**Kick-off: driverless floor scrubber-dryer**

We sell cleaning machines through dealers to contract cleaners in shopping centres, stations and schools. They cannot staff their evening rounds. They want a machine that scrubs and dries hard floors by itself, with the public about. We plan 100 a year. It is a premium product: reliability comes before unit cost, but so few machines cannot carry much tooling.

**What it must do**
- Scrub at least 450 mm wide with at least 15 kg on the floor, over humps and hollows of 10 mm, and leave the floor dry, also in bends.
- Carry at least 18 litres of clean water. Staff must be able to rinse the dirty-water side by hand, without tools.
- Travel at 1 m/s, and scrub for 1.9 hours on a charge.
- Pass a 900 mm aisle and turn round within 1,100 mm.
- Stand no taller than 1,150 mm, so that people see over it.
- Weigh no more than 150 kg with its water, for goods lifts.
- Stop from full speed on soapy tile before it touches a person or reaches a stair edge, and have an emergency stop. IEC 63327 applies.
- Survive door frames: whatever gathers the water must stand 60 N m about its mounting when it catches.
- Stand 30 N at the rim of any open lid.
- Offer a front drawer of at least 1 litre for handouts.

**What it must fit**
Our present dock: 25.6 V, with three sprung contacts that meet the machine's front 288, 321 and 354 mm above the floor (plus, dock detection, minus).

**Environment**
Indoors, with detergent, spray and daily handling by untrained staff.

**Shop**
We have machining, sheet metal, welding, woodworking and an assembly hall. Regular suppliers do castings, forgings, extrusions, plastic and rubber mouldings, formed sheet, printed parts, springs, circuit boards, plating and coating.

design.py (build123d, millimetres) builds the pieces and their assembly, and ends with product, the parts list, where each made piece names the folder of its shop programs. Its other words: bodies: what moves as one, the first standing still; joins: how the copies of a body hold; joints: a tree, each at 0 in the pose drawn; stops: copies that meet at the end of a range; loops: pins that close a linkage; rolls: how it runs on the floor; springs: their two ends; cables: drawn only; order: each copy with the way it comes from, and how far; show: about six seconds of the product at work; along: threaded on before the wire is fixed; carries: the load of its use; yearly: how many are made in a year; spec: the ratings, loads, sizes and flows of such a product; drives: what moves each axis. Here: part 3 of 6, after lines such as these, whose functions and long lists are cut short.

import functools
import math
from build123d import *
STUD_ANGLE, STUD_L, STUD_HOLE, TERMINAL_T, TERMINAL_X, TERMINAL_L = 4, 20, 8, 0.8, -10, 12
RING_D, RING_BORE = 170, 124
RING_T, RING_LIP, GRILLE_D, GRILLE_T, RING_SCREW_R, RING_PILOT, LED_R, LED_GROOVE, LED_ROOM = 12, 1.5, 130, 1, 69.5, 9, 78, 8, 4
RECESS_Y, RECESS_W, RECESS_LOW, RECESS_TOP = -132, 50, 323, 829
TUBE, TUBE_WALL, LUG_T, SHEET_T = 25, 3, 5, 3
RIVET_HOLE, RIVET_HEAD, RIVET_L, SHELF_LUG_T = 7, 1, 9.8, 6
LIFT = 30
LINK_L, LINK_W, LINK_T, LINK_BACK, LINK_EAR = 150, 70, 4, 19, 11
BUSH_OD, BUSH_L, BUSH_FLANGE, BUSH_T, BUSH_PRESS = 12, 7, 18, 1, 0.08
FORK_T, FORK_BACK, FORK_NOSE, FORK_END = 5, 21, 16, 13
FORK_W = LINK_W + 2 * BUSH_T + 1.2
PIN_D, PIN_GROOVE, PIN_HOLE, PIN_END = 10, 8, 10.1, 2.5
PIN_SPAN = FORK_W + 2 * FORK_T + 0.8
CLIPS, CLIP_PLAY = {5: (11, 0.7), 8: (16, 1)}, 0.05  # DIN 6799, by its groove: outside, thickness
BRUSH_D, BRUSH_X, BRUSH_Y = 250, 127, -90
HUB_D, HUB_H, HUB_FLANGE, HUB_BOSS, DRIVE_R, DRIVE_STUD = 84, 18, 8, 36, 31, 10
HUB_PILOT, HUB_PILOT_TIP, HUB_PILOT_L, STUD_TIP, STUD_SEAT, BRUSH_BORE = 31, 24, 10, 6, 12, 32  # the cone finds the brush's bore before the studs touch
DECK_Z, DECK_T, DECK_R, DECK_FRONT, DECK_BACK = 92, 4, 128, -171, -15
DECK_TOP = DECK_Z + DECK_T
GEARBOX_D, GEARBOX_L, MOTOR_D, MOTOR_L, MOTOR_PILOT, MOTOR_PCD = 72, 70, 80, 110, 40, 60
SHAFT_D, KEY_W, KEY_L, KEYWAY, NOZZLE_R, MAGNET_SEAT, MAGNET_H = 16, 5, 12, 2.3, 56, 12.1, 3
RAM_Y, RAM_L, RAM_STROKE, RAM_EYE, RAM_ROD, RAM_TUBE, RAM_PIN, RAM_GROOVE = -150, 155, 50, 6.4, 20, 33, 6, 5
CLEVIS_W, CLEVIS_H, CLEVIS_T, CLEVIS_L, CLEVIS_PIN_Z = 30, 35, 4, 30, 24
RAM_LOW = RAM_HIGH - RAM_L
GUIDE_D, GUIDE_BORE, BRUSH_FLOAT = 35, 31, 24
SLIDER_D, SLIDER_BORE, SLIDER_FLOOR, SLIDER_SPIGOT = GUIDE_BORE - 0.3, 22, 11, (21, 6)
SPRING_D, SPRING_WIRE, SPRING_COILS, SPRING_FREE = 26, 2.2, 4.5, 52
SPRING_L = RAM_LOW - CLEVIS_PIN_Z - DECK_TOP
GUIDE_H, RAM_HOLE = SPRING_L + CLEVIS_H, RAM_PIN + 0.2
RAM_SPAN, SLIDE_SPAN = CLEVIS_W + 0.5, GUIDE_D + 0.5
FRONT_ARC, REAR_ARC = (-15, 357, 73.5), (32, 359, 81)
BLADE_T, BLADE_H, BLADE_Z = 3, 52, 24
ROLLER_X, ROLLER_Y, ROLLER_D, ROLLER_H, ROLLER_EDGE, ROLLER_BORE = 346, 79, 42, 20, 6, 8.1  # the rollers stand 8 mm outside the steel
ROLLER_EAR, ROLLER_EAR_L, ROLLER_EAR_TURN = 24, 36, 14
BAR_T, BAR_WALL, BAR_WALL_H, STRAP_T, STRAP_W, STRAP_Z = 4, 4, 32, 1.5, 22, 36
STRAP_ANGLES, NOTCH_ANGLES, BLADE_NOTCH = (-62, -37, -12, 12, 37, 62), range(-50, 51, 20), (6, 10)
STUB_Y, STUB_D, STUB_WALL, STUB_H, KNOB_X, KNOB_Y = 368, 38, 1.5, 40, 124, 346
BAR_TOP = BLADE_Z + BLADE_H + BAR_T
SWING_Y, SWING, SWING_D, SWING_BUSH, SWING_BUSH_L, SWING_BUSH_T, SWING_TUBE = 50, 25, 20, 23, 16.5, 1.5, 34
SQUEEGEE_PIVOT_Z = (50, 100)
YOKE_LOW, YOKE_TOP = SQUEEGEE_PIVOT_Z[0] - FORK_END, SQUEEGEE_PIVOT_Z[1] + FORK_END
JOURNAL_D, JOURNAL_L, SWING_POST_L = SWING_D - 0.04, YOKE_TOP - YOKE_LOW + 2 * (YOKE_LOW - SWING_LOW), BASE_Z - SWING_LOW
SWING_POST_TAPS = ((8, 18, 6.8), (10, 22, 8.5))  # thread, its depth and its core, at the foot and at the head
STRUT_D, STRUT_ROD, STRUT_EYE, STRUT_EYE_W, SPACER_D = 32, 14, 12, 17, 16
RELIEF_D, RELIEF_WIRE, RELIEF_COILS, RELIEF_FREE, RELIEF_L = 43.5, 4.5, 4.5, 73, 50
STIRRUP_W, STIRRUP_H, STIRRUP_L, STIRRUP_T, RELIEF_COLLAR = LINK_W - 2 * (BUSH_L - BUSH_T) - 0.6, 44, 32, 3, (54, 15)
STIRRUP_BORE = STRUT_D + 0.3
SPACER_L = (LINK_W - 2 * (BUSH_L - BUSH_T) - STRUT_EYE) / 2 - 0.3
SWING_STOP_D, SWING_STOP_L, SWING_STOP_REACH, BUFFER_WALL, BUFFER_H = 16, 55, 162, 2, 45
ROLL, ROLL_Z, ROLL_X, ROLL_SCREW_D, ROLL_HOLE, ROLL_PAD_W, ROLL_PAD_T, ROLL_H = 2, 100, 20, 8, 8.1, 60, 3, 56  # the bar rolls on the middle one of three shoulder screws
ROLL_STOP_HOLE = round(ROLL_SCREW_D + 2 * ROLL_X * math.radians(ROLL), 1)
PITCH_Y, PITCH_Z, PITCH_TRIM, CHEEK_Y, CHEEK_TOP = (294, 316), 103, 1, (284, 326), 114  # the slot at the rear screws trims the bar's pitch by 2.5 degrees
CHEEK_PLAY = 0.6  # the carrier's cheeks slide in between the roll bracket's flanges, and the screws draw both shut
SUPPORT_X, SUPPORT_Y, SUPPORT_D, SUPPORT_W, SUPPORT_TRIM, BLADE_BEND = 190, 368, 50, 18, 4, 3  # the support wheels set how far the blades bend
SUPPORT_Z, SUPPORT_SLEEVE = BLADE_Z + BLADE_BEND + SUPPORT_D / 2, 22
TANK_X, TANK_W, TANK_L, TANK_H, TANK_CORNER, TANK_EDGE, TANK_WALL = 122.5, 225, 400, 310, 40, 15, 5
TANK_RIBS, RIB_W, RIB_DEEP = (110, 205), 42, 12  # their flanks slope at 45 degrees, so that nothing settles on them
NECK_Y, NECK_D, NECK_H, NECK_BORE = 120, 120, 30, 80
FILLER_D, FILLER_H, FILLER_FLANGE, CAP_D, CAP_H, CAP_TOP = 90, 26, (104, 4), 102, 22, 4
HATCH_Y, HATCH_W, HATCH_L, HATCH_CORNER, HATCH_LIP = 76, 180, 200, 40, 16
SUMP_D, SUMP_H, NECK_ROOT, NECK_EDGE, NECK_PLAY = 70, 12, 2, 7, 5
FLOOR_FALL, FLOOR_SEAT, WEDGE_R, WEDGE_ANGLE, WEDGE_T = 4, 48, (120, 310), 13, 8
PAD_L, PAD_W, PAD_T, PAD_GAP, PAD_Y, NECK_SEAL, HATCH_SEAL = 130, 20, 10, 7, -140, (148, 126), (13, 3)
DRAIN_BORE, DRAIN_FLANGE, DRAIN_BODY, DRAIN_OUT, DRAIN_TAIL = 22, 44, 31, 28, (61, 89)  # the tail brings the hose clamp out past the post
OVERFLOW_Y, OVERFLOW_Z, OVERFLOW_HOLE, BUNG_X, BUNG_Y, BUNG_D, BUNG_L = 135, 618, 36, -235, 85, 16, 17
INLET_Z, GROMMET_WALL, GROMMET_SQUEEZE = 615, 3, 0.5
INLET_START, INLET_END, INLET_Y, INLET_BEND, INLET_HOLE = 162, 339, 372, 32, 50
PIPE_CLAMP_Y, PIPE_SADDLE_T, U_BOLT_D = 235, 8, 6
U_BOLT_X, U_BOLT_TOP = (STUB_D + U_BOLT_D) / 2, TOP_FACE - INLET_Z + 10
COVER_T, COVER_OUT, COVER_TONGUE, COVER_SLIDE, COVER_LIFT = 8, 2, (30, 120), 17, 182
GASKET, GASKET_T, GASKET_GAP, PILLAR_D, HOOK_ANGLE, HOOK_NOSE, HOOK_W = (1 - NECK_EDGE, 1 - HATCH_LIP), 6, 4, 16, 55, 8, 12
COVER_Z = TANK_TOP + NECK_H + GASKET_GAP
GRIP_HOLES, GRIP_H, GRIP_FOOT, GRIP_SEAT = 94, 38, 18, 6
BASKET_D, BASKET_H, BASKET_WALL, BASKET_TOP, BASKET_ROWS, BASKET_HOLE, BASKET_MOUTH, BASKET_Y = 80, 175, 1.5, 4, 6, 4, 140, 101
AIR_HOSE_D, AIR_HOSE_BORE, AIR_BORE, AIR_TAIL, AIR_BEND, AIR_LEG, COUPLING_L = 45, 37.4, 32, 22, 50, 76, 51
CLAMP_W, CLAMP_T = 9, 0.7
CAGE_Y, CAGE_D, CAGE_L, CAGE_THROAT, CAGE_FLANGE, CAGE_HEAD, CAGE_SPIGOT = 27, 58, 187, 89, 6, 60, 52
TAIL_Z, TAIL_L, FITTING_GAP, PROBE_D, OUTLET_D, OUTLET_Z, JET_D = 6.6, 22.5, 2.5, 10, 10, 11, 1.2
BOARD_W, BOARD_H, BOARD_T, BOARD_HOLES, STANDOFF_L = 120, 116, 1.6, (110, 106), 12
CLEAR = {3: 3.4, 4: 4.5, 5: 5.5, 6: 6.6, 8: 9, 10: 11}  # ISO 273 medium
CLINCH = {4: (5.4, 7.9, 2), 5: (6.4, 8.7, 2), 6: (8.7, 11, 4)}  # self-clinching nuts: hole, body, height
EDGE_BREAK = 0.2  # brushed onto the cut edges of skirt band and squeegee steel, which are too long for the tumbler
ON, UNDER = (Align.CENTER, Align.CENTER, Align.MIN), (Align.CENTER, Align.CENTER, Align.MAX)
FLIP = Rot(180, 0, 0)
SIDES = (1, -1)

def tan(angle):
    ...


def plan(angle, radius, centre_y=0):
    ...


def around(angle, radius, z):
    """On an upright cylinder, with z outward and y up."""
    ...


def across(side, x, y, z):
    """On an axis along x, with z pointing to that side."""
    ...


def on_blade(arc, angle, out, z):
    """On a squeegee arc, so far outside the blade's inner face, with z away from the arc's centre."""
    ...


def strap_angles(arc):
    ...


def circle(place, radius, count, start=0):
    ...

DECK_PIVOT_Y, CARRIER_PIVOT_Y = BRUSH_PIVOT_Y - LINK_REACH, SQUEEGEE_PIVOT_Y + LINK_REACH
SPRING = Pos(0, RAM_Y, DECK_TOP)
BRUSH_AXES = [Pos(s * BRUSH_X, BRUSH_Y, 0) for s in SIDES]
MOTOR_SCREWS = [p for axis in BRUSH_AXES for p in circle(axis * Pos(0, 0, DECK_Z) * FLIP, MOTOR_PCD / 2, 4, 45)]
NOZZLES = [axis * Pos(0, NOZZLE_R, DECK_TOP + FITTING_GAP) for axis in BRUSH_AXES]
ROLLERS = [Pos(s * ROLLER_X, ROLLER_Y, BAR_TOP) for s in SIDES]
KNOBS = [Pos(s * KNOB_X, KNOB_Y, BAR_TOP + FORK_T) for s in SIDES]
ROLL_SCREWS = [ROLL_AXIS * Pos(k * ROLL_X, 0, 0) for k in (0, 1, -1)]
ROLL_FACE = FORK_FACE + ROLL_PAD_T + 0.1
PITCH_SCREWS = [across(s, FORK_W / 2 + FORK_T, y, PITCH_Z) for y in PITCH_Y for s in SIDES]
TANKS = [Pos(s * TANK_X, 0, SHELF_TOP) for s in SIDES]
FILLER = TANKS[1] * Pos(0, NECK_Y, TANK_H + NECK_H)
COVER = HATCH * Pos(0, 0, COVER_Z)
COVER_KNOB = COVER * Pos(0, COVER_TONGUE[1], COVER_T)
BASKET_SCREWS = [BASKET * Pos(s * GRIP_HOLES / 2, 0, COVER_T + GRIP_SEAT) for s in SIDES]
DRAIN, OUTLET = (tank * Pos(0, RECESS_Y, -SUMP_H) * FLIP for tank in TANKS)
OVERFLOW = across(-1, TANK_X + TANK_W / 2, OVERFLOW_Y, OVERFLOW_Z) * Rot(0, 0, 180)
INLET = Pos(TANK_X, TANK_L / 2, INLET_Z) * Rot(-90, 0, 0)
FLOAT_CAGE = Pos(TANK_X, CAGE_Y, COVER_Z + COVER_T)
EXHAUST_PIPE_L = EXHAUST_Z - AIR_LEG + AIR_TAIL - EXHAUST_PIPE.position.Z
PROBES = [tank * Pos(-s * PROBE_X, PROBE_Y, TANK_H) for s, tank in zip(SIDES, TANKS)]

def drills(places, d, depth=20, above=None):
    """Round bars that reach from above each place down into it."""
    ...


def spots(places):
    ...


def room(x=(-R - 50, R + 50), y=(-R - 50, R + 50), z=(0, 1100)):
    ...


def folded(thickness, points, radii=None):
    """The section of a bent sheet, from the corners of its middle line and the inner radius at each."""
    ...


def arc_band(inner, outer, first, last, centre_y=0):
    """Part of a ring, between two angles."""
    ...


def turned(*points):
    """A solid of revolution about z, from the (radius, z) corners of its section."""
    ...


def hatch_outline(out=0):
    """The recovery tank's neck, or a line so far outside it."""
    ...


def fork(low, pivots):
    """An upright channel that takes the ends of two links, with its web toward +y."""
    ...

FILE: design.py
def make_squeegee_fork():
    with BuildPart() as channel:
        add(fork(YOKE_LOW, SQUEEGEE_PIVOT_Z))
        add(drills([Pos(0, -CARRIER_PIVOT_Y, -YOKE_LOW - LIFT / 2) * screw for screw in ROLL_SCREWS], 6, 2 * FORK_T), mode=Mode.SUBTRACT)
    return channel.part


def make_lift_link():
    x, z = (LINK_W - LINK_T) / 2, LINK_BACK - LINK_T / 2
    with BuildPart() as link:
        with BuildSketch(Plane.XZ.offset(LINK_EAR + 1)):
            add(folded(LINK_T, [(-x, -LINK_EAR), (-x, z), (x, z), (x, -LINK_EAR)]))
        extrude(amount=-LINK_L - 2 * LINK_EAR - 2)
        with BuildSketch(Plane.YZ):
            with Locations((LINK_L / 2, 0)):
                SlotCenterToCenter(LINK_L, 2 * LINK_EAR)
                Rectangle(LINK_L - 2 * LINK_EAR, LINK_BACK + 1, align=(Align.CENTER, Align.MIN))
            with Locations((0, 0), (LINK_L, 0)):
                Circle(BUSH_OD / 2, mode=Mode.SUBTRACT)
        extrude(amount=LINK_W, both=True, mode=Mode.INTERSECT)
    return link.part


def grooved_pin(d, span, groove):
    """A pin with a DIN 6799 groove outside each end of its span."""
    inner = span / 2
    outer = inner + CLIPS[groove][1] + CLIP_PLAY
    half = [(d / 2, inner), (groove / 2, inner), (groove / 2, outer), (d / 2, outer), (d / 2, outer + PIN_END - 0.5), (d / 2 - 0.5, outer + PIN_END), (0, outer + PIN_END)]
    with BuildPart() as pin:
        with BuildSketch(Plane.XZ):
            Polygon(*[(r, -z) for r, z in half[::-1]], *half, align=None)
        revolve(axis=Axis.Z)
    return pin.part


def make_link_pin():
    return grooved_pin(PIN_D, PIN_SPAN, PIN_GROOVE)


def make_ram_pin():
    return grooved_pin(RAM_PIN, RAM_SPAN, RAM_GROOVE)


def make_slide_pin():
    return grooved_pin(RAM_PIN, SLIDE_SPAN, RAM_GROOVE)


def guide_slot():
    """Seen along x. The deck hangs on its upper end when it is lifted."""
    with BuildSketch() as slot:
        with Locations((0, RAM_LOW - DECK_TOP - BRUSH_FLOAT / 2)):
            SlotOverall(BRUSH_FLOAT + RAM_PIN, RAM_HOLE, rotation=90)
    return slot.face()


def make_spring_guide():
    """A bored tube: the ram's slider runs in it with 0.3 of play, on top of the spring."""
    with BuildPart() as guide:
        add(sleeve(GUIDE_D, GUIDE_BORE, GUIDE_H))
        extrude(Plane.YZ * guide_slot(), amount=GUIDE_D, both=True, mode=Mode.SUBTRACT)
    return guide.part


def make_ram_slider():
    """A cup round the ram's eye; its spigot centres the spring."""
    with BuildPart() as slider:
        Cylinder(SLIDER_D / 2, CLEVIS_H, align=ON)
        chamfer(slider.edges().filter_by(GeomType.CIRCLE), 1)
        Cylinder(SLIDER_SPIGOT[0] / 2, SLIDER_SPIGOT[1], align=UNDER)
        chamfer(slider.edges().group_by(Axis.Z)[0], 1)
        add(drills([Pos(0, 0, SLIDER_FLOOR)], SLIDER_BORE, 0, CLEVIS_H) + drills([across(1, 0, 0, CLEVIS_PIN_Z)], RAM_HOLE), mode=Mode.SUBTRACT)
    return slider.part


def make_brush_spring():
    return sleeve(SPRING_D, SPRING_D - 2 * SPRING_WIRE, SPRING_L, 0)


def make_ram_clevis():
    with BuildPart() as clevis:
        with BuildSketch(Plane.XZ):
            Rectangle(CLEVIS_W, CLEVIS_H, align=(Align.CENTER, Align.MIN))
            with Locations((0, CLEVIS_T)):
                Rectangle(CLEVIS_W - 2 * CLEVIS_T, CLEVIS_H, align=(Align.CENTER, Align.MIN), mode=Mode.SUBTRACT)
        extrude(amount=CLEVIS_L / 2, both=True)
        add(drills([across(1, 0, 0, CLEVIS_PIN_Z)], RAM_HOLE) + drills([Pos(0, 0, 0)], CLEAR[6], 6), mode=Mode.SUBTRACT)
    return clevis.part


def sleeve(d, bore, length, edge=0.5):
    with BuildPart() as tube:
        Cylinder(d / 2, length, align=ON)
        Cylinder(bore / 2, length, align=ON, mode=Mode.SUBTRACT)
        if edge:
            chamfer(tube.edges().filter_by(GeomType.CIRCLE), edge)
    return tube.part


def make_strut_spacer():
    return sleeve(SPACER_D, PIN_D + 0.2, SPACER_L)

def make_strut_stirrup():
    """It swings on the lower link's pin; the strut slides through its web, on which the relief spring stands."""
    x, z, knee = (STIRRUP_W - STIRRUP_T) / 2, STIRRUP_L - STIRRUP_T / 2, STIRRUP_L - 3 * STIRRUP_T
    with BuildPart() as stirrup:
        with BuildSketch(Plane.XZ):
            add(folded(STIRRUP_T, [(-x, -LINK_EAR - 1), (-x, z), (x, z), (x, -LINK_EAR - 1)]))
        extrude(amount=STIRRUP_H, both=True)
        with BuildSketch(Plane.YZ) as outline:
            right = [(LINK_EAR - 3, -LINK_EAR), (STIRRUP_H / 2, knee), (STIRRUP_H / 2, STIRRUP_L + 1)]
            Polygon(*right, *[(-y, z) for y, z in right[::-1]], align=None)
            fillet(outline.vertices().group_by(Axis.Y)[0], 8)
            Circle(PIN_HOLE / 2, mode=Mode.SUBTRACT)
        extrude(amount=STIRRUP_W, both=True, mode=Mode.INTERSECT)
        add(drills([Pos(0, 0, STIRRUP_L)], STIRRUP_BORE, 2 * STIRRUP_T), mode=Mode.SUBTRACT)
    return stirrup.part


def make_relief_spring():
    return sleeve(RELIEF_D, RELIEF_D - 2 * RELIEF_WIRE, RELIEF_L, 0)


# ---------------------------------------------------------------- Brush deck
def make_brush_plate():
    with BuildPart() as plate:
        with BuildSketch() as outline:
            with Locations(spots(BRUSH_AXES)):
                Circle(DECK_R)
            with Locations((0, DECK_FRONT)):
                Rectangle(2 * BRUSH_X, DECK_BACK - DECK_FRONT, align=(Align.CENTER, Align.MIN))
            fillet([v for v in outline.vertices() if abs(v.X) < BRUSH_X], 10)
            holes = {MOTOR_PILOT + 0.3: spots(BRUSH_AXES), CLEAR[5]: spots(MOTOR_SCREWS), 10: spots(NOZZLES), CLEAR[6]: spots([SPRING])}  # the last drains the spring's guide
            for d, centres in holes.items():
                with Locations(centres):
                    Circle(d / 2, mode=Mode.SUBTRACT)
        extrude(amount=DECK_T)
    return plate.part


def make_brush_hub():
    rim, boss, bore, pilot = HUB_D / 2, HUB_BOSS / 2, SHAFT_D / 2, HUB_PILOT / 2
    with BuildPart() as hub:
        with BuildSketch(Plane.XZ):
            Polygon((bore + 0.5, -HUB_PILOT_L), (HUB_PILOT_TIP / 2, -HUB_PILOT_L), (pilot, -2), (pilot, 0), (rim - 0.5, 0), (rim, 0.5), (rim, HUB_FLANGE - 0.5), (rim - 0.5, HUB_FLANGE),
                    (boss, HUB_FLANGE), (boss, HUB_H - 0.5), (boss - 0.5, HUB_H), (bore + 0.5, HUB_H), (bore, HUB_H - 0.5), (bore, 0.5 - HUB_PILOT_L), align=None)
        revolve(axis=Axis.Z)
        add(room((0, bore + KEYWAY), (-KEY_W / 2, KEY_W / 2), (-HUB_PILOT_L, HUB_H)), mode=Mode.SUBTRACT)  # keyway DIN 6885
        with Locations(circle(FLIP, DRIVE_R, 3)):
            CounterSinkHole(STUD_SEAT / 2, STUD_SEAT / 2 + 1, HUB_H, 90)
        add(drills(circle(FLIP, DRIVE_R, 3, 60), MAGNET_SEAT, MAGNET_H, 0), mode=Mode.SUBTRACT)
    return hub.part


# ---------------------------------------------------------------- Squeegee
def make_swing_post():
    with BuildPart() as post:
        Cylinder(JOURNAL_D / 2, JOURNAL_L, align=ON)
        with Locations((0, 0, JOURNAL_L)):
            Cylinder(SWING_TUBE / 2, SWING_POST_L - JOURNAL_L, align=ON)
        chamfer(post.edges().group_by(Axis.Z)[0] + post.edges().group_by(Axis.Z)[-1], 1)
        for mouth, (d, deep, core) in zip((FLIP, Pos(0, 0, SWING_POST_L)), SWING_POST_TAPS):
            add(drills([mouth], d, deep, 0) + drills([mouth], core, deep + 6, 0), mode=Mode.SUBTRACT)
    return post.part


def make_swing_stop():  # the upper link meets its rubber cap
    return disc(SWING_STOP_D, SWING_STOP_L)


def make_swing_tube():
    return sleeve(SWING_TUBE, SWING_BUSH, YOKE_TOP - YOKE_LOW)


def make_roll_pad():
    with BuildPart() as pad:
        with BuildSketch():
            RectangleRounded(ROLL_PAD_W, ROLL_H, 3)
            with GridLocations(ROLL_X, 0, 3, 1):
                Circle(ROLL_SCREW_D / 2 + 0.15, mode=Mode.SUBTRACT)
        extrude(amount=ROLL_PAD_T)
    return pad.part


def make_roll_bracket():
    """A channel on the lift's fork: the two outer screws end its roll, and its flanges clamp the carrier at the set pitch"""
    x, y = (FORK_W + FORK_T) / 2, ROLL_FACE + FORK_T / 2
    with BuildPart() as bracket:
        with BuildSketch(Plane.XY.offset(ROLL_Z)):
            add(folded(FORK_T, [(-x, CHEEK_Y[1]), (-x, y), (x, y), (x, CHEEK_Y[1])], [FORK_T + 1] * 2))
        extrude(amount=ROLL_H / 2, both=True)
        with BuildSketch(Plane.YZ):
            with Locations((PITCH_Y[1], PITCH_Z)):
                SlotCenterToCenter(2 * PITCH_TRIM, CLEAR[6], rotation=90)
        extrude(amount=FORK_W, both=True, mode=Mode.SUBTRACT)
        add(drills(ROLL_SCREWS[:1], ROLL_HOLE) + drills(ROLL_SCREWS[1:], ROLL_STOP_HOLE) + drills(PITCH_SCREWS[:2], CLEAR[6], 2 * FORK_T), mode=Mode.SUBTRACT)
    return bracket.part


def make_squeegee_carrier():
    """The star knobs clamp the bar in slots that are open to the rear, so a caught tip pulls it off at about 78 N m"""
    x, low, top = (FORK_W - CHEEK_PLAY - FORK_T) / 2, FORK_T / 2, CHEEK_TOP - BAR_TOP
    neck = FORK_W / 2 - 2 * FORK_T - 2
    with BuildPart() as plate:
        with BuildSketch() as outline:
            right = [(neck, CHEEK_Y[1]), (neck, CHEEK_Y[1] + FORK_T), (KNOB_X + 18, CHEEK_Y[1] + FORK_T), (KNOB_X + 18, KNOB_Y + 16)]
            Polygon(*right, *[(-x, y) for x, y in right[::-1]], align=None)
            fillet([v for v in outline.vertices() if abs(v.X) > KNOB_X], 12)
            with Locations((0, STUB_Y + 20)):
                SlotCenterToCenter(40, STUB_D + 12, rotation=90, mode=Mode.SUBTRACT)
            with Locations([(x, y + 20) for x, y in spots(KNOBS)]):
                SlotCenterToCenter(40, CLEAR[6], rotation=90, mode=Mode.SUBTRACT)
        extrude(amount=FORK_T)
        with BuildSketch(Plane.XZ.offset(-CHEEK_Y[1])):
            add(folded(FORK_T, [(-x, top), (-x, low), (x, low), (x, top)], [FORK_T + 1] * 2))
        extrude(amount=CHEEK_Y[1] - CHEEK_Y[0])
        add(drills([Pos(0, 0, -BAR_TOP) * screw for screw in PITCH_SCREWS], 6, 3 * FORK_T), mode=Mode.SUBTRACT)
    return plate.part


def make_support_lug():
    """Welded on the bar, it reaches down behind the rear blade; the wheel is clamped in its slot"""
    seat = BAR_TOP - SUPPORT_Z
    with BuildPart() as arm:
        with BuildSketch() as outline:
            Polygon((-13, -14), (13, -14), (13, seat + 14), (-58, seat + 14), (-58, seat), (-13, seat), align=None)
            fillet([v for v in outline.vertices() if abs(v.Y - seat) > 1], 6)
            SlotCenterToCenter(2 * SUPPORT_TRIM, CLEAR[6], rotation=90, mode=Mode.SUBTRACT)
        extrude(amount=FORK_T)
    return arm.part


def make_squeegee_top(edge=EDGE_BREAK):
    tips = [[plan(180 - s * arc[2], arc[1] + out, arc[0]) for s in (1, 0, -1)] for arc, out in ((FRONT_ARC, 0), (REAR_ARC, BLADE_T))]
    with BuildPart() as top:
        with BuildSketch() as outline:
            with BuildLine():
                for tip in tips:
                    ThreePointArc(*tip)
                for k in (0, 2):
                    Line(tips[0][k], tips[1][k])
            make_face()
            with Locations([Pos(s * ROLLER_X, ROLLER_Y) * Rot(0, 0, s * ROLLER_EAR_TURN) * Pos(0, ROLLER_EAR_L / 2) for s in SIDES]):
                SlotCenterToCenter(ROLLER_EAR_L, ROLLER_EAR, rotation=90)
            fillet(outline.vertices().group_by(Axis.Y)[-1], BAR_T / 2)  # the root of each ear
            with Locations(spots(ROLLERS)):
                Circle(6.2 / 2, mode=Mode.SUBTRACT)
            with Locations(spots(KNOBS)):
                Circle(CLEAR[6] / 2, mode=Mode.SUBTRACT)
            with Locations((0, STUB_Y)):
                Circle(STUB_D / 2 - STUB_WALL, mode=Mode.SUBTRACT)
        extrude(amount=BAR_T)
        if edge:
            chamfer([rim for face in top.faces().filter_by(Plane.XY) for rim in face.outer_wire().edges()], edge)
    return top.part


def squeegee_strip(arc, out, thickness, low, high, hole, notches=(), edge=0):
    """A strip that lies so far outside a blade's inner face."""
    centre, radius, half = arc
    with BuildPart() as strip:
        with BuildSketch(Plane.XY.offset(low)):
            add(arc_band(radius + out, radius + out + thickness, 180 - half, 180 + half, centre))
        extrude(amount=high - low)
        if edge:
            chamfer(strip.edges(), edge)
        add(drills([on_blade(arc, a, 0, STRAP_Z) for a in strap_angles(arc)], hole, 10), mode=Mode.SUBTRACT)
        for a in notches:
            with BuildSketch(Plane(on_blade(arc, a, 0, 0))):
                SlotOverall(2 * BLADE_NOTCH[1], BLADE_NOTCH[0], rotation=90)
            extrude(amount=10, both=True, mode=Mode.SUBTRACT)
    return strip.part


def make_front_wall(edge=EDGE_BREAK):
    return squeegee_strip(FRONT_ARC, BLADE_T, BAR_WALL, BLADE_H - BAR_WALL_H, BLADE_H, 4, edge=edge)


def make_rear_wall(edge=EDGE_BREAK):
    return squeegee_strip(REAR_ARC, -BAR_WALL, BAR_WALL, BLADE_H - BAR_WALL_H, BLADE_H, 4, edge=edge)


def make_front_blade():  # its notches let water and air into the channel
    return squeegee_strip(FRONT_ARC, 0, BLADE_T, 0, BLADE_H, 5, NOTCH_ANGLES)


def make_rear_blade():
    return squeegee_strip(REAR_ARC, 0, BLADE_T, 0, BLADE_H, 5)


def make_front_strap(edge=EDGE_BREAK):
    return squeegee_strip(FRONT_ARC, -STRAP_T, STRAP_T, STRAP_Z - STRAP_W / 2, STRAP_Z + STRAP_W / 2, 5, edge=edge)


def make_rear_strap(edge=EDGE_BREAK):
    return squeegee_strip(REAR_ARC, BLADE_T, STRAP_T, STRAP_Z - STRAP_W / 2, STRAP_Z + STRAP_W / 2, 5, edge=edge)


def make_suction_stub():  # takes a 38 mm hose cuff
    return sleeve(STUB_D, STUB_D - 2 * STUB_WALL, STUB_H, 0)


def make_guard_roller():
    with BuildPart() as roller:
        Cylinder(ROLLER_D / 2, ROLLER_H - 0.3, align=ON)
        fillet(roller.edges().filter_by(GeomType.CIRCLE), ROLLER_EDGE)
        Cylinder(ROLLER_BORE / 2, ROLLER_H, align=ON, mode=Mode.SUBTRACT)
    return roller.part


# ---------------------------------------------------------------- Tanks
@functools.cache
def tank_form(recovery, inset=0):
    """A tank's moulding, or its inside: two stiffening grooves, a neck, and a sump that locates it.
    The recovery tank's neck is a hatch for an arm and a hose, and all its floor falls to the sump."""
    width, length, corner, top = TANK_W - 2 * inset, TANK_L - 2 * inset, TANK_CORNER - inset, TANK_H - inset
    with BuildPart() as form:
        with BuildSketch(Plane.XY.offset(inset)):
            RectangleRounded(width, length, corner)
        extrude(amount=top - inset)
        if recovery:
            add(Pos(0, RECESS_Y, inset) * Rot(0, 0, -90) * turned((FLOOR_SEAT, 0), (TANK_L, 0), (TANK_L, (TANK_L - FLOOR_SEAT) * tan(FLOOR_FALL))), mode=Mode.SUBTRACT)
        walls = [face for face in form.faces() if abs(face.normal_at().Z) < 0.01]
        fillet([edge for face in walls for edge in face.edges() if edge.bounding_box().size.Z < TANK_H / 2], TANK_EDGE - inset)
        for z in TANK_RIBS:
            add(Pos(0, 0, z) * tank_groove(inset), mode=Mode.SUBTRACT)
            low, *bottom, high = form.edges().filter_by(Plane.XY).filter_by_position(Axis.Z, z - RIB_W, z + RIB_W).group_by(Axis.Z)
            fillet(low + high, NECK_EDGE + TANK_WALL - inset)
            fillet(bottom[0] + bottom[1], NECK_EDGE + inset)
        with BuildSketch(Plane.XY.offset(top)):
            with Locations((0, HATCH_Y if recovery else NECK_Y)):
                if recovery:
                    add(hatch_outline(-inset))
                else:
                    Circle(NECK_D / 2 - inset)
        extrude(amount=NECK_H)
        with Locations((0, RECESS_Y, inset)):
            Cylinder(SUMP_D / 2 - inset, SUMP_H, align=UNDER)
        sump, floor, roof, neck = form.faces().filter_by(Plane.XY).sort_by(Axis.Z)
        roots = floor.inner_wires()[0].edges() + roof.inner_wires()[0].edges()
        fillet(sump.edges() + neck.edges(), NECK_EDGE - inset)
        fillet(roots, NECK_ROOT + inset)
    return form.part


def tank_groove(inset):
    half = RIB_W / 2 + inset * tan(22.5)
    width, length, corner = TANK_W - 2 * inset, TANK_L - 2 * inset, TANK_CORNER - inset
    with BuildPart() as groove:
        with BuildSketch():
            Rectangle(2 * TANK_W, 2 * TANK_L)
            RectangleRounded(width - 2 * RIB_DEEP, length - 2 * RIB_DEEP, corner - RIB_DEEP, mode=Mode.SUBTRACT)
        extrude(amount=half + 1, both=True)
        chamfer([edge for face in groove.faces().filter_by(Plane.XY) for edge in face.inner_wires()[0].edges()], RIB_DEEP + 1)
    return groove.part


def make_recovery_tank():
    own = TANKS[0].inverse()
    with BuildPart() as tank:
        add(tank_form(True))
        add(tank_form(True, TANK_WALL), mode=Mode.SUBTRACT)
        extrude(Pos(0, HATCH_Y, TANK_H + NECK_H) * hatch_outline(-HATCH_LIP), amount=2 * TANK_WALL, both=True, mode=Mode.SUBTRACT)
        for place, d in ((PROBES[0], PROBE_D + 2 * GROMMET_WALL), (DRAIN, DRAIN_BORE), (INLET, STUB_D + 2 * GROMMET_WALL)):
            add(drills([own * place], d, 2 * TANK_WALL), mode=Mode.SUBTRACT)
    return tank.part


def make_clean_tank():
    own = TANKS[1].inverse()
    with BuildPart() as tank:
        add(tank_form(False))
        add(tank_form(False, TANK_WALL), mode=Mode.SUBTRACT)
        for place, d in ((FILLER, NECK_BORE), (OVERFLOW, DRAIN_BORE), (PROBES[1], PROBE_D + 2 * GROMMET_WALL), (OUTLET, OUTLET_D)):
            add(drills([own * place], d, 2 * TANK_WALL), mode=Mode.SUBTRACT)
    return tank.part


def make_hatch_cover():
    """With its star knob out, it slides back from the hooks and the blower's coupling, and lifts off with the basket and the float cage."""
    own = COVER.inverse()
    with BuildPart() as cover:
        with BuildSketch():
            add(hatch_outline(COVER_OUT))
            with Locations((0, COVER_TONGUE[1] / 2)):
                SlotCenterToCenter(COVER_TONGUE[1], COVER_TONGUE[0], rotation=90)
            for d, places in ((CAGE_D + 2 * GROMMET_WALL, [FLOAT_CAGE]), (CLEAR[5], BASKET_SCREWS), (8, [COVER_KNOB])):
                with Locations(spots([own * place for place in places])):
                    Circle(d / 2, mode=Mode.SUBTRACT)
        extrude(amount=COVER_T)
    return cover.part


def hatch_ring(outer, inner, thickness):
    with BuildPart() as ring:
        with BuildSketch():
            add(hatch_outline(outer))
            add(hatch_outline(inner), mode=Mode.SUBTRACT)
        extrude(amount=thickness)
    return ring.part


def make_cover_gasket():  # closed-cell foam, squeezed by a third on the neck's lip; the vacuum adds to that
    return hatch_ring(*GASKET, GASKET_T)


def make_hatch_seal():  # squeezed between tank and top deck, it keeps rinsing water on the deck
    return hatch_ring(*HATCH_SEAL, PAD_T)


def make_basket_wall():
    """The basket hangs under the hatch cover: the inlet jets against its back, and the open, perforated cup keeps the debris."""
    radius, lip = BASKET_D / 2, INLET_Z - 30 - COVER_Z
    with BuildPart() as wall:
        with BuildSketch(Plane.XY.offset(-BASKET_TOP)):
            add(arc_band(radius - BASKET_WALL, radius, -179.5, 179.5))
        extrude(amount=BASKET_TOP + BASKET_WALL - BASKET_H)
        with BuildSketch(Plane.XY.offset(lip)):
            add(arc_band(radius / 2, BASKET_D, 180 - BASKET_MOUTH / 2, 180 + BASKET_MOUTH / 2))
        extrude(amount=-lip, mode=Mode.SUBTRACT)
        add(drills([around(15 * k, radius, 8 * row - BASKET_H) for k in range(-11, 12) for row in range(1, BASKET_ROWS + 1)], BASKET_HOLE, 3), mode=Mode.SUBTRACT)
    return wall.part


def make_basket_end():  # its hole drains the cup
    return sleeve(BASKET_D, BASKET_HOLE, BASKET_WALL, 0)


def make_basket_top():  # its two ears take the screws of the cover's handle
    with BuildPart() as top:
        with BuildSketch():
            Circle(BASKET_D / 2)
            SlotCenterToCenter(GRIP_HOLES, GRIP_FOOT)
            with GridLocations(GRIP_HOLES, 0, 2, 1):
                Circle(5 / 2, mode=Mode.SUBTRACT)
        extrude(amount=-BASKET_TOP)
    return top.part


def make_tank_pad():  # squeezed between tank and top deck
    with BuildPart() as pad:
        with BuildSketch():
            RectangleRounded(PAD_L, PAD_W, 3)
        extrude(amount=PAD_T)
    return pad.part


def make_neck_seal():  # squeezed between tank and top deck, it keeps spilt water on the deck
    return sleeve(*NECK_SEAL, PAD_T, 0)


def air_pipe(length):
    return sleeve(STUB_D, STUB_D - 2 * STUB_WALL, length, 0)


def make_inlet_pipe():  # takes a 38 mm hose cuff; with that pulled off, the rear panel comes straight off over it
    return air_pipe(INLET_END - INLET_START)


def make_exhaust_joiner():
    return air_pipe(2 * AIR_TAIL)


def make_exhaust_pipe():  # it takes the damp air down to the silencer and out of the shell
    return air_pipe(EXHAUST_PIPE_L)


# ---------------------------------------------------------------- Boards
def board():
    with BuildPart() as bare:
        with BuildSketch():
            RectangleRounded(BOARD_W, BOARD_H, 3)
            with GridLocations(*BOARD_HOLES, 2, 2):
                Circle(3.2 / 2, mode=Mode.SUBTRACT)
        extrude(amount=BOARD_T)
    return bare.part


def make_power_board():
    return board()


def make_control_board():
    return board()


def make_light_board():
    with BuildPart() as bare:
        with BuildSketch():
            Circle(RING_D / 2)
            Circle(RING_BORE / 2 + 1, mode=Mode.SUBTRACT)
            with PolarLocations(RING_SCREW_R, 3, 90):
                Circle(3.2 / 2, mode=Mode.SUBTRACT)
        extrude(amount=BOARD_T)
    return bare.part


# ---------------------------------------------------------------- Standard parts
CAP_HEADS = {3: (5.5, 2.5), 4: (7, 3), 5: (8.5, 4), 6: (10, 5), 8: (13, 6), 10: (16, 8)}  # ISO 4762: head, key
BUTTON_HEADS = {4: (7.6, 2.2, 2.5), 6: (10.5, 3.3, 4), 8: (14, 4.4, 5)}  # ISO 7380: head, height, key
NUTS = {4: (7, 3.2, 5), 5: (8, 4.7, 6.2), 6: (10, 5.2, 7), 8: (13, 6.8, 9.2)}  # across flats, height of ISO 4032, height of ISO 7040


def hexagon(across_flats, low, high):
    with BuildPart() as prism:
        with BuildSketch(Plane.XY.offset(low)):
            RegularPolygon(across_flats / 2, 6, major_radius=False)
        extrude(amount=high - low)
    return prism.part


def socket_screw(d, length, head, key):
    with BuildPart() as screw:
        add(turned((0, -length), (0.39 * d, -length), (d / 2, 0.6 - length), (d / 2, 0), *head, (0, head[-1][1])))
        add(hexagon(key, 0.45 * head[-1][1], head[-1][1]), mode=Mode.SUBTRACT)
    return screw.part


def cap_screw(d, length):
    head, key = CAP_HEADS[d]
    return socket_screw(d, length, [(head / 2, 0), (head / 2, 0.9 * d), (0.45 * head, d)], key)


def button_screw(d, length):
    head, high, key = BUTTON_HEADS[d]
    return socket_screw(d, length, [(head / 2, 0), (head / 2, 0.15 * high), (0.42 * head, 0.6 * high), (0.26 * head, high)], key)


def washer_screw(length):
    """M5, with a captive washer of 10 x 1 under its head."""
    return socket_screw(5, length - 1, [(5, 0), (5, 1), (4.25, 1), (4.25, 5.5), (3.8, 6)], 4)


def flanged_screw(length):
    """ISO 7380-2, M6."""
    return socket_screw(6, length, [(6.8, 0), (6.8, 1.2), (5, 1.2), (4.2, 2.5), (2.8, 3.3)], 4)


def shoulder_screw(shoulder):
    """DIN 923, M6: its shoulder of 8 is 0.2 longer than its name."""
    neck = shoulder + 0.2
    with BuildPart() as screw:
        add(turned((0, -9), (2.4, -9), (3, -8.4), (3, 0), (ROLL_SCREW_D / 2, 0), (ROLL_SCREW_D / 2, neck), (6.5, neck), (6.5, neck + 3.1), (0, neck + 3.1)))
        with Locations((0, 0, neck + 3.1)):
            Box(13, 1.6, 3, mode=Mode.SUBTRACT)
    return screw.part


def make_u_bolt():
    x, top = U_BOLT_X, U_BOLT_TOP
    with BuildPart() as bolt:
        with BuildLine(Plane.XZ):
            Line((x, top), (x, 0))
            ThreePointArc((x, 0), (0, -x), (-x, 0))
            Line((-x, 0), (-x, top))
        with BuildSketch(Plane.XY.offset(top)):
            with Locations((x, 0)):
                Circle(U_BOLT_D / 2)
        sweep()
    return bolt.part


def hose_clamp(d):
    """DIN 3017, drawn up on a hose of that size, with its worm toward +y."""
    with BuildPart() as clamp:
        Cylinder(d / 2 + CLAMP_T, CLAMP_W)
        with Locations((0, d / 2, 0)):
            Box(18, 10, CLAMP_W + 2, align=(Align.CENTER, Align.MIN, Align.CENTER))
        add(drills([across(1, 0, d / 2 + 6, 0)], 7, 0, 15))
        Cylinder(d / 2, 2 * CLAMP_W, mode=Mode.SUBTRACT)
    return clamp.part


def tapping_screw(length):
    with BuildPart() as screw:
        add(turned((0, -length), (0.3, -length), (1.45, 2.3 - length), (1.45, 0), (2.75, 0), (2.75, 1.4), (1.8, 2.4), (0, 2.4)))
        with Locations([Pos(0, 0, 2.4) * Rot(0, 0, a) for a in (0, 90)]):
            Box(3, 0.6, 2.4, mode=Mode.SUBTRACT)
    return screw.part


def lock_nut(d):
    flats, body, high = NUTS[d]
    with BuildPart() as nut:
        add(hexagon(flats, 0, body))
        Cylinder(0.47 * flats, high, align=ON)
        Hole(d / 2)
    return nut.part


def plain_nut(d):
    with BuildPart() as nut:
        add(hexagon(NUTS[d][0], 0, NUTS[d][1]))
        Hole(d / 2)
    return nut.part


def clinch_nut(d):
    hole, body, high = CLINCH[d]
    return revolved((d / 2, -0.9), (hole / 2, -0.9), (hole / 2, 0), (body / 2, 0), (body / 2, high), (d / 2, high))


def make_rivet_nut():
    """As set: its neck has folded to a collar behind the tube's wall."""
    body, collar, thread_top = RIVET_HOLE / 2, 1.35 * RIVET_HOLE / 2, 5.5 - RIVET_L
    return revolved((2.8, RIVET_HEAD), (5, RIVET_HEAD), (5, 0), (body, 0), (body, -TUBE_WALL), (collar, -TUBE_WALL), (collar, thread_top), (body - 0.05, thread_top),
                    (body - 0.05, -RIVET_L), (2.5, -RIVET_L), (2.5, thread_top), (2.8, thread_top))


def make_ring_terminal():
    """Its barrel is bent up at a right angle."""
    with BuildPart() as terminal:
        with BuildSketch():
            Circle(5)
            Rectangle(-TERMINAL_X, 6, align=(Align.MAX, Align.CENTER))
            Circle(5.3 / 2, mode=Mode.SUBTRACT)
        extrude(amount=TERMINAL_T)
        with Locations((TERMINAL_X, 0)):
            Cylinder(3.2, TERMINAL_L, align=ON)
    return terminal.part


def e_clip(groove):
    outside, thickness = CLIPS[groove]
    with BuildPart() as clip:
        with BuildSketch():
            Circle(outside / 2)
            Circle(groove / 2, mode=Mode.SUBTRACT)
            Polygon((0, 0), (groove, -0.9 * groove), (groove, 0.9 * groove), align=None, mode=Mode.SUBTRACT)
        extrude(amount=thickness)
    return clip.part


def flanged_bush(bore, outside, length, flange, thickness):
    with BuildPart() as bush:
        low, seat = thickness - length, (outside + BUSH_PRESS) / 2
        add(turned((bore / 2 + 0.03, low), (seat - 0.4, low), (seat, low + 0.8), (seat, 0), (flange / 2, 0), (flange / 2, thickness), (bore / 2 + 0.03, thickness)))
    return bush.part


def disc(d, high):
    with BuildPart() as slug:
        Cylinder(d / 2, high, align=ON)
    return slug.part


def revolved(*points):
    with BuildPart() as part:
        add(turned(*points))
    return part.part


def make_star_knob():
    with BuildPart() as knob:
        with BuildSketch(Plane.XY.offset(10)) as star:
            Circle(16)
            with PolarLocations(18, 7):
                Circle(4.8, mode=Mode.SUBTRACT)
            fillet(star.vertices(), 1.9)
        extrude(amount=11)
        add(turned((0, -16), (3, -16), (3, 0), (6, 0), (6, 10), (0, 10)))
    return knob.part


def make_roller_screw():
    return socket_screw(6, 11, [(4, 0), (4, ROLLER_H), (6.5, ROLLER_H), (6.5, ROLLER_H + 5.5)], 4).fuse(disc(8, ROLLER_H))


def make_hub_key():
    with BuildPart() as key:
        with BuildSketch(Plane.YZ.offset(SHAFT_D / 2 - 3)):
            with Locations((0, HUB_H / 2)):
                SlotOverall(KEY_L, KEY_W, rotation=90)
        extrude(amount=KEY_W)
    return key.part


def make_cover_handle():
    with BuildPart() as handle:
        with BuildSketch(Plane.XZ) as outline:
            Rectangle(GRIP_HOLES + GRIP_FOOT, GRIP_H, align=(Align.CENTER, Align.MIN))
            Rectangle(GRIP_HOLES - GRIP_FOOT, GRIP_H - 10, align=(Align.CENTER, Align.MIN), mode=Mode.SUBTRACT)
            fillet([v for v in outline.vertices() if v.Y > 1], 8)
        extrude(amount=GRIP_FOOT / 2, both=True)
        seats = [Pos(s * GRIP_HOLES / 2, 0, GRIP_SEAT) for s in SIDES]
        add(drills(seats, CLEAR[5]) + drills(seats, 10, 0, GRIP_H), mode=Mode.SUBTRACT)
    return handle.part


def make_filler_neck():  # its flange is hot-plate welded to the clean tank
    bore, (flange, thickness) = NECK_BORE / 2, FILLER_FLANGE
    return revolved((bore, 0), (flange / 2, 0), (flange / 2, thickness), (FILLER_D / 2, thickness), (FILLER_D / 2, FILLER_H - 1), (FILLER_D / 2 - 1, FILLER_H), (bore, FILLER_H))


def make_filler_cap():  # its liner seats on the neck's rim
    with BuildPart() as cap:
        with BuildSketch(Plane.XY.offset(CAP_TOP)):
            Circle(CAP_D / 2)
            with PolarLocations(CAP_D / 2 + 6, 12):
                Circle(8, mode=Mode.SUBTRACT)
            Circle(1, mode=Mode.SUBTRACT)  # vent
        extrude(amount=-CAP_H)
        Cylinder(FILLER_D / 2, CAP_H, align=UNDER, mode=Mode.SUBTRACT)
    return cap.part


def grommet(bore, wall=TANK_WALL):
    """Drawn free: its pipe squeezes its wall by 14 %, and a lip holds it in the tank's wall."""
    inner, hole = bore / 2 - GROMMET_SQUEEZE, bore / 2 + GROMMET_WALL
    return revolved((inner, 3), (hole + 3, 3), (hole + 3, 0), (hole, 0), (hole, -wall), (hole + 1, -wall), (hole - 1, -wall - 3), (inner, -wall - 3))


def barb(d, length, place):
    """A hose tail along the place's z."""
    return place * turned((0, 0), (d / 2, 0), (d / 2, length / 2), (d / 2 + 0.5, length / 2), (d / 2 - 0.2, length), (0, length))


def make_outlet_elbow():  # welded under the clean tank's sump: the thin tail feeds the pump, the thick one leads to the drain cap
    feed, drain = across(-1, 0, 0, OUTLET_Z), Pos(0, 0, OUTLET_Z) * Rot(90, 0, 0)
    with BuildPart() as elbow:
        add(turned((0, 0), (14, 0), (14, 3), (8, 3), (8, OUTLET_Z + 7), (0, OUTLET_Z + 7)))
        add([barb(6, TAIL_L + 4, feed), barb(10, TAIL_L + 8, drain)])
        add(drills([feed], 4, 0, 40) + drills([drain], 7.5, 0, 40) + drills([FLIP], OUTLET_D, OUTLET_Z + 4.5, 1), mode=Mode.SUBTRACT)
    return elbow.part


def make_drain_tail():  # screwed into the base plate; its cap is reached under the shell's hem
    with BuildPart() as tail:
        add(hexagon(19, 0, 6))
        Cylinder(BUNG_D / 2, BUNG_L, align=UNDER)
        add(barb(10, TAIL_L, Pos(0, 0, 6)))
        Hole(7.5 / 2)
    return tail.part


def make_drain_cap():
    return revolved((0, 0), (BUNG_D / 2, 0), (BUNG_D / 2, 10), (11, 10), (11, -3), (10, -4), (0, -4))


def make_water_tee():
    """Brass, for 6 mm tube. The jet in its M10 x 1 stem and that of the elbow share the water evenly between the brushes."""
    tails = [across(s, 0, 0, TAIL_Z) for s in SIDES]
    with BuildPart() as tee:
        Box(11, 11, 12, align=ON)
        Cylinder(5, 8, align=UNDER)
        add([barb(6, TAIL_L, tail) for tail in tails])
        add(drills(tails, 4, 0, TAIL_L + 1) + drills([FLIP], 4, TAIL_Z, 6) + drills([FLIP], JET_D, 0, 9), mode=Mode.SUBTRACT)
    return tee.part

# ---------------------------------------------------------------- Castor, hose elbow, push button and stop button, to their data sheets
SWIVEL_D = 75  # wheel diameter
SWIVEL_W = 25  # tread width
SWIVEL_H = 100  # total height, floor to plate top
SWIVEL_PL = 77  # plate length
SWIVEL_PW = 67  # plate width
SWIVEL_PT = 2.5  # plate thickness
SWIVEL_HX = 61.5  # bolt holes apart, along the plate's length
SWIVEL_HY = 51.5  # bolt holes apart, along its width
SWIVEL_HOLE = 8.2  # bolt hole
SWIVEL_OFF = 30  # axle behind the swivel axis
SWIVEL_HUB = 32  # hub length, between the fork's legs
SWIVEL_AXLE = 8  # axle bolt
SWIVEL_T = 2.5  # fork sheet thickness
SWIVEL_RACE = 50  # diameter of the swivel bearing
SWIVEL_RH = 9  # height of the swivel bearing


def make_swivel_plate():
    with BuildPart() as plate:
        with Locations((0, 0, -SWIVEL_PT / 2)):
            Box(SWIVEL_PL, SWIVEL_PW, SWIVEL_PT)
        fillet(plate.edges().filter_by(Axis.Z), 2.5 * SWIVEL_PT)
        with GridLocations(SWIVEL_HX, SWIVEL_HY, 2, 2):
            Hole(SWIVEL_HOLE / 2)
        with Locations((0, 0, -SWIVEL_PT)):  # upper ball race
            Cone(0.36 * SWIVEL_RACE, 0.46 * SWIVEL_RACE, 0.45 * SWIVEL_RH, rotation=(180, 0, 0), align=(Align.CENTER, Align.CENTER, Align.MIN))
        floor = SWIVEL_PT + SWIVEL_RH + SWIVEL_T
        with Locations((0, 0, -floor / 2 - 0.2)):  # king pin, riveted under the fork
            Cylinder(SWIVEL_AXLE / 2 + 1, floor + 0.4 - SWIVEL_PT)
        with Locations((0, 0, -floor - 0.2)):
            Cone(0.8 * SWIVEL_AXLE + 1, 0.6 * SWIVEL_AXLE, 0.3 * SWIVEL_AXLE, rotation=(180, 0, 0), align=(Align.CENTER, Align.CENTER, Align.MIN))
        Cylinder(0.8 * SWIVEL_AXLE, SWIVEL_PT, mode=Mode.SUBTRACT)  # the pin's head lies sunk in the plate
    return plate.part


def make_swivel_fork():
    top, axle = -SWIVEL_PT - SWIVEL_RH, SWIVEL_D / 2 - SWIVEL_H
    with BuildPart() as fork:
        with BuildSketch(Plane.YZ):  # bent sheet: a crown and two legs
            with Locations((0, top - SWIVEL_H)):
                RectangleRounded(SWIVEL_HUB + 2 * SWIVEL_T, 2 * SWIVEL_H, 2.5 * SWIVEL_T)
                RectangleRounded(SWIVEL_HUB, 2 * SWIVEL_H - 2 * SWIVEL_T, 1.5 * SWIVEL_T, mode=Mode.SUBTRACT)
        extrude(amount=2 * SWIVEL_D, both=True)
        with BuildSketch(Plane.XZ):  # outline from the side
            with Locations((-SWIVEL_OFF, axle)):
                Circle(1.3 * SWIVEL_AXLE)
            with Locations((0, top - SWIVEL_RH / 2)):
                Rectangle(SWIVEL_RACE, SWIVEL_RH)
            make_hull()
        extrude(amount=SWIVEL_D, both=True, mode=Mode.INTERSECT)
        with Locations((0, 0, top)):  # lower ball race
            Cone(SWIVEL_RACE / 2, 0.46 * SWIVEL_RACE, 0.5 * SWIVEL_RH, align=(Align.CENTER, Align.CENTER, Align.MIN))
        with Locations((0, 0, top)):
            Cylinder(SWIVEL_AXLE / 2 + 1.1, 3 * SWIVEL_RH, mode=Mode.SUBTRACT)
        with Locations(Location((-SWIVEL_OFF, 0, axle), (90, 0, 0))):
            Cylinder(SWIVEL_AXLE / 2, SWIVEL_HUB + 2 * SWIVEL_T + 1.6 * SWIVEL_AXLE)
        for side in (-1, 1):  # bolt head and nut
            with BuildSketch(Plane((-SWIVEL_OFF, side * (SWIVEL_HUB / 2 + SWIVEL_T), axle), (1, 0, 0), (0, side, 0))):
                RegularPolygon(0.8 * SWIVEL_AXLE, 6, major_radius=False)
            extrude(amount=0.65 * SWIVEL_AXLE)
    return fork.part


def make_swivel_wheel():
    with BuildPart() as wheel:
        with Locations(Location((-SWIVEL_OFF, 0, SWIVEL_D / 2 - SWIVEL_H), (90, 0, 0))):
            Cylinder(SWIVEL_D / 2, SWIVEL_W)
        fillet(wheel.edges().filter_by(GeomType.CIRCLE), 0.16 * SWIVEL_W)
        for side in (-1, 1):
            with Locations(Location((-SWIVEL_OFF, side * SWIVEL_W / 2, SWIVEL_D / 2 - SWIVEL_H), (90, 0, 0))):
                Cylinder(0.38 * SWIVEL_D, 0.06 * SWIVEL_W, mode=Mode.SUBTRACT)  # the rim lies in from the tread
                Cylinder(0.33 * SWIVEL_D, 0.6 * SWIVEL_W, mode=Mode.SUBTRACT)
        with Locations(Location((-SWIVEL_OFF, 0, SWIVEL_D / 2 - SWIVEL_H), (90, 0, 0))):
            Cylinder(0.9 * SWIVEL_AXLE + 2, SWIVEL_HUB - 0.4)
            Cylinder(SWIVEL_AXLE / 2 + 0.1, 2 * SWIVEL_HUB, mode=Mode.SUBTRACT)
    return wheel.part


ELBOW_D = 10  # thread's major diameter
ELBOW_PITCH = 1  # thread pitch
ELBOW_L = 8  # thread length
ELBOW_BODY = 11  # square body, spanner size
ELBOW_HOSE = 6  # hose bore
ELBOW_BARB = 7  # diameter over the barbs
ELBOW_BARB_L = 17  # length of the tail
ELBOW_N = 4  # barbs
ELBOW_BORE = 4  # waterway
ELBOW_K = 6.6  # height of the tail's axis


def make_elbow_fitting():
    with BuildPart() as fitting:
        Box(ELBOW_BODY, ELBOW_BODY, 1.1 * ELBOW_BODY, align=(Align.CENTER, Align.CENTER, Align.MIN))
        fillet(fitting.faces().sort_by(Axis.X)[0].edges().sort_by(Axis.Z)[-1], 0.45 * ELBOW_BODY)  # the bend's back
        chamfer(fitting.edges().filter_by(Axis.Z), 0.1 * ELBOW_BODY)
        with Locations((0, 0, -ELBOW_L / 2)):  # the thread tapers 1:16
            Cone(ELBOW_D / 2 - ELBOW_L / 64, ELBOW_D / 2 + ELBOW_L / 64, ELBOW_L)
        chamfer(fitting.edges().group_by(Axis.Z)[0], 0.6 * ELBOW_PITCH)
        neck = 0.2 * ELBOW_BARB_L  # a plain neck, then the barbs
        pitch = (ELBOW_BARB_L - neck) / ELBOW_N
        with Locations(Location((ELBOW_BODY / 2, 0, ELBOW_K), (0, 90, 0))):
            Cylinder(ELBOW_HOSE / 2, neck, align=(Align.CENTER, Align.CENTER, Align.MIN))
        with Locations(*[Location((ELBOW_BODY / 2 + neck + k * pitch, 0, ELBOW_K), (0, 90, 0)) for k in range(ELBOW_N)]):
            Cone(ELBOW_BARB / 2, ELBOW_HOSE / 2 - 0.1, pitch, align=(Align.CENTER, Align.CENTER, Align.MIN))
        with Locations((0, 0, ELBOW_K)):  # the waterway
            Cylinder(ELBOW_BORE / 2, ELBOW_K + ELBOW_L - 2, align=(Align.CENTER, Align.CENTER, Align.MAX), mode=Mode.SUBTRACT)
            Cylinder(JET_D / 2, ELBOW_K + ELBOW_L, align=(Align.CENTER, Align.CENTER, Align.MAX), mode=Mode.SUBTRACT)
            Sphere(ELBOW_BORE / 2, mode=Mode.SUBTRACT)
        with Locations(Location((0, 0, ELBOW_K), (0, 90, 0))):
            Cylinder(ELBOW_BORE / 2, ELBOW_BODY + ELBOW_BARB_L, align=(Align.CENTER, Align.CENTER, Align.MIN), mode=Mode.SUBTRACT)
    return fitting.part


PUSH_BARREL = 16  # barrel thread, major diameter
PUSH_HEAD = 18  # head diameter
PUSH_HEAD_H = 2  # head height
PUSH_BUTTON = 12  # button diameter
PUSH_RAISE = 0.3  # how far the button stands above the head
PUSH_TRAVEL = 2.5  # button travel
PUSH_THREAD_L = 15  # threaded length behind the panel's front
PUSH_DEPTH = 26  # depth behind the panel's front, without the tabs
PUSH_TABS = [[-4.0, 0], [0, 0], [4.0, 0]]  # tabs' places, x and y
PUSH_TAB_L = 7  # tab length
PUSH_NUT = 18  # nut across flats
PUSH_PANEL = 2  # panel thickness for which the nut is drawn


def make_push_body():
    with BuildPart() as body:
        with Locations((0, 0, PUSH_HEAD_H / 2)):
            Cylinder(PUSH_HEAD / 2, PUSH_HEAD_H)
        chamfer(body.edges().sort_by(Axis.Z)[-1], 0.8)
        with Locations((0, 0, -PUSH_THREAD_L / 2)):
            Cylinder(PUSH_BARREL / 2, PUSH_THREAD_L)
        with Locations((0, 0, -PUSH_DEPTH / 2)):
            Cylinder(PUSH_BARREL / 2 - 1, PUSH_DEPTH)  # plastic switch block
        with Locations(*[(x, y, -PUSH_DEPTH - PUSH_TAB_L / 2) for x, y in PUSH_TABS]):
            Box(0.5, 2.8, PUSH_TAB_L)
        with Locations(*[Location((x, y, -PUSH_DEPTH - PUSH_TAB_L + 2), (0, 90, 0)) for x, y in PUSH_TABS]):
            Cylinder(0.6, 1, mode=Mode.SUBTRACT)
        with Locations((0, 0, PUSH_HEAD_H - 2.6 - PUSH_TRAVEL)):
            Cylinder(PUSH_BUTTON / 2 + 0.1, 9, align=(Align.CENTER, Align.CENTER, Align.MIN), mode=Mode.SUBTRACT)
    return body.part


def make_push_button():
    with BuildPart() as button:
        with Locations((0, 0, PUSH_HEAD_H - 2.5)):
            Cylinder(PUSH_BUTTON / 2, 2.5 + PUSH_RAISE, align=(Align.CENTER, Align.CENTER, Align.MIN))
        fillet(button.edges().sort_by(Axis.Z)[-1], 0.25)
    return button.part


def make_push_nut():
    with BuildPart() as nut:
        with BuildSketch(Plane.XY.offset(-PUSH_PANEL)):
            RegularPolygon(PUSH_NUT / 2, 6, major_radius=False)
            Circle(PUSH_BARREL / 2 + 0.04, mode=Mode.SUBTRACT)
        extrude(amount=-3)
    return nut.part


ESTOP_D = 22  # threaded body in the hole
ESTOP_COLLAR = 29.5  # collar diameter
ESTOP_COLLAR_H = 11  # collar height
ESTOP_HEAD = 40  # mushroom head diameter
ESTOP_HEAD_H = 19  # head height
ESTOP_RISE = 39  # head's top above the panel
ESTOP_TRAVEL = 5  # travel to the latch
ESTOP_PANEL = 2  # panel thickness that it is drawn for
ESTOP_MAX_PANEL = 5  # thickest panel
ESTOP_NUT = 29  # fixing ring diameter
ESTOP_NUT_H = 6  # fixing ring height
ESTOP_DEEP = 47  # depth behind the panel's front
ESTOP_BLOCK_W = 10  # width of one contact block
ESTOP_BLOCK_L = 38  # length of the contact blocks
ESTOP_BLOCKS = 2  # contact blocks side by side
ESTOP_SCREW = 5.5  # head of a terminal screw, turned from behind


def make_estop_body():
    with BuildPart() as body:
        Cylinder(ESTOP_COLLAR / 2, ESTOP_COLLAR_H, align=(Align.CENTER, Align.CENTER, Align.MIN))
        fillet(body.edges().group_by(Axis.Z)[-1], 1.2)
        Cylinder(ESTOP_D / 2, ESTOP_MAX_PANEL + ESTOP_NUT_H + 2, rotation=(180, 0, 0), align=(Align.CENTER, Align.CENTER, Align.MIN))
        with Locations((0, 0, ESTOP_COLLAR_H)):
            Cylinder(0.41 * ESTOP_D + 0.15, 2 * ESTOP_TRAVEL + 2, mode=Mode.SUBTRACT)  # the head's stem slides here
    return body.part


def make_estop_head():
    with BuildPart() as head:
        with Locations((0, 0, ESTOP_RISE - ESTOP_HEAD_H / 2)):
            Cylinder(ESTOP_HEAD / 2, ESTOP_HEAD_H)
        fillet(head.edges().group_by(Axis.Z)[-1], 0.5 * ESTOP_HEAD_H)
        fillet(head.edges().group_by(Axis.Z)[0], 1.5)
        with Locations((0, 0, ESTOP_COLLAR_H - 0.8)):
            Cylinder(0.41 * ESTOP_D, ESTOP_RISE - ESTOP_COLLAR_H - 2, align=(Align.CENTER, Align.CENTER, Align.MIN))
        with BuildSketch(Plane.XY.offset(ESTOP_RISE)):  # arrows that show the way to turn
            for a in (0, 120, 240):
                SlotArc(CenterArc((0, 0), 0.19 * ESTOP_HEAD, a, 60), 0.035 * ESTOP_HEAD)
                with Locations(Location((0.19 * ESTOP_HEAD * math.cos(math.radians(a)), 0.19 * ESTOP_HEAD * math.sin(math.radians(a)), 0), (0, 0, a + 30))):
                    RegularPolygon(0.07 * ESTOP_HEAD, 3)
        extrude(amount=-0.7, mode=Mode.SUBTRACT)
    return head.part


def make_estop_nut():
    with BuildPart() as nut:
        with Locations((0, 0, -ESTOP_PANEL - ESTOP_NUT_H / 2)):
            Cylinder(ESTOP_NUT / 2, ESTOP_NUT_H)
            with PolarLocations(ESTOP_NUT / 2, 12):
                Cylinder(0.05 * ESTOP_NUT, ESTOP_NUT_H, mode=Mode.SUBTRACT)
            Cylinder(ESTOP_D / 2, ESTOP_NUT_H, mode=Mode.SUBTRACT)
    return nut.part
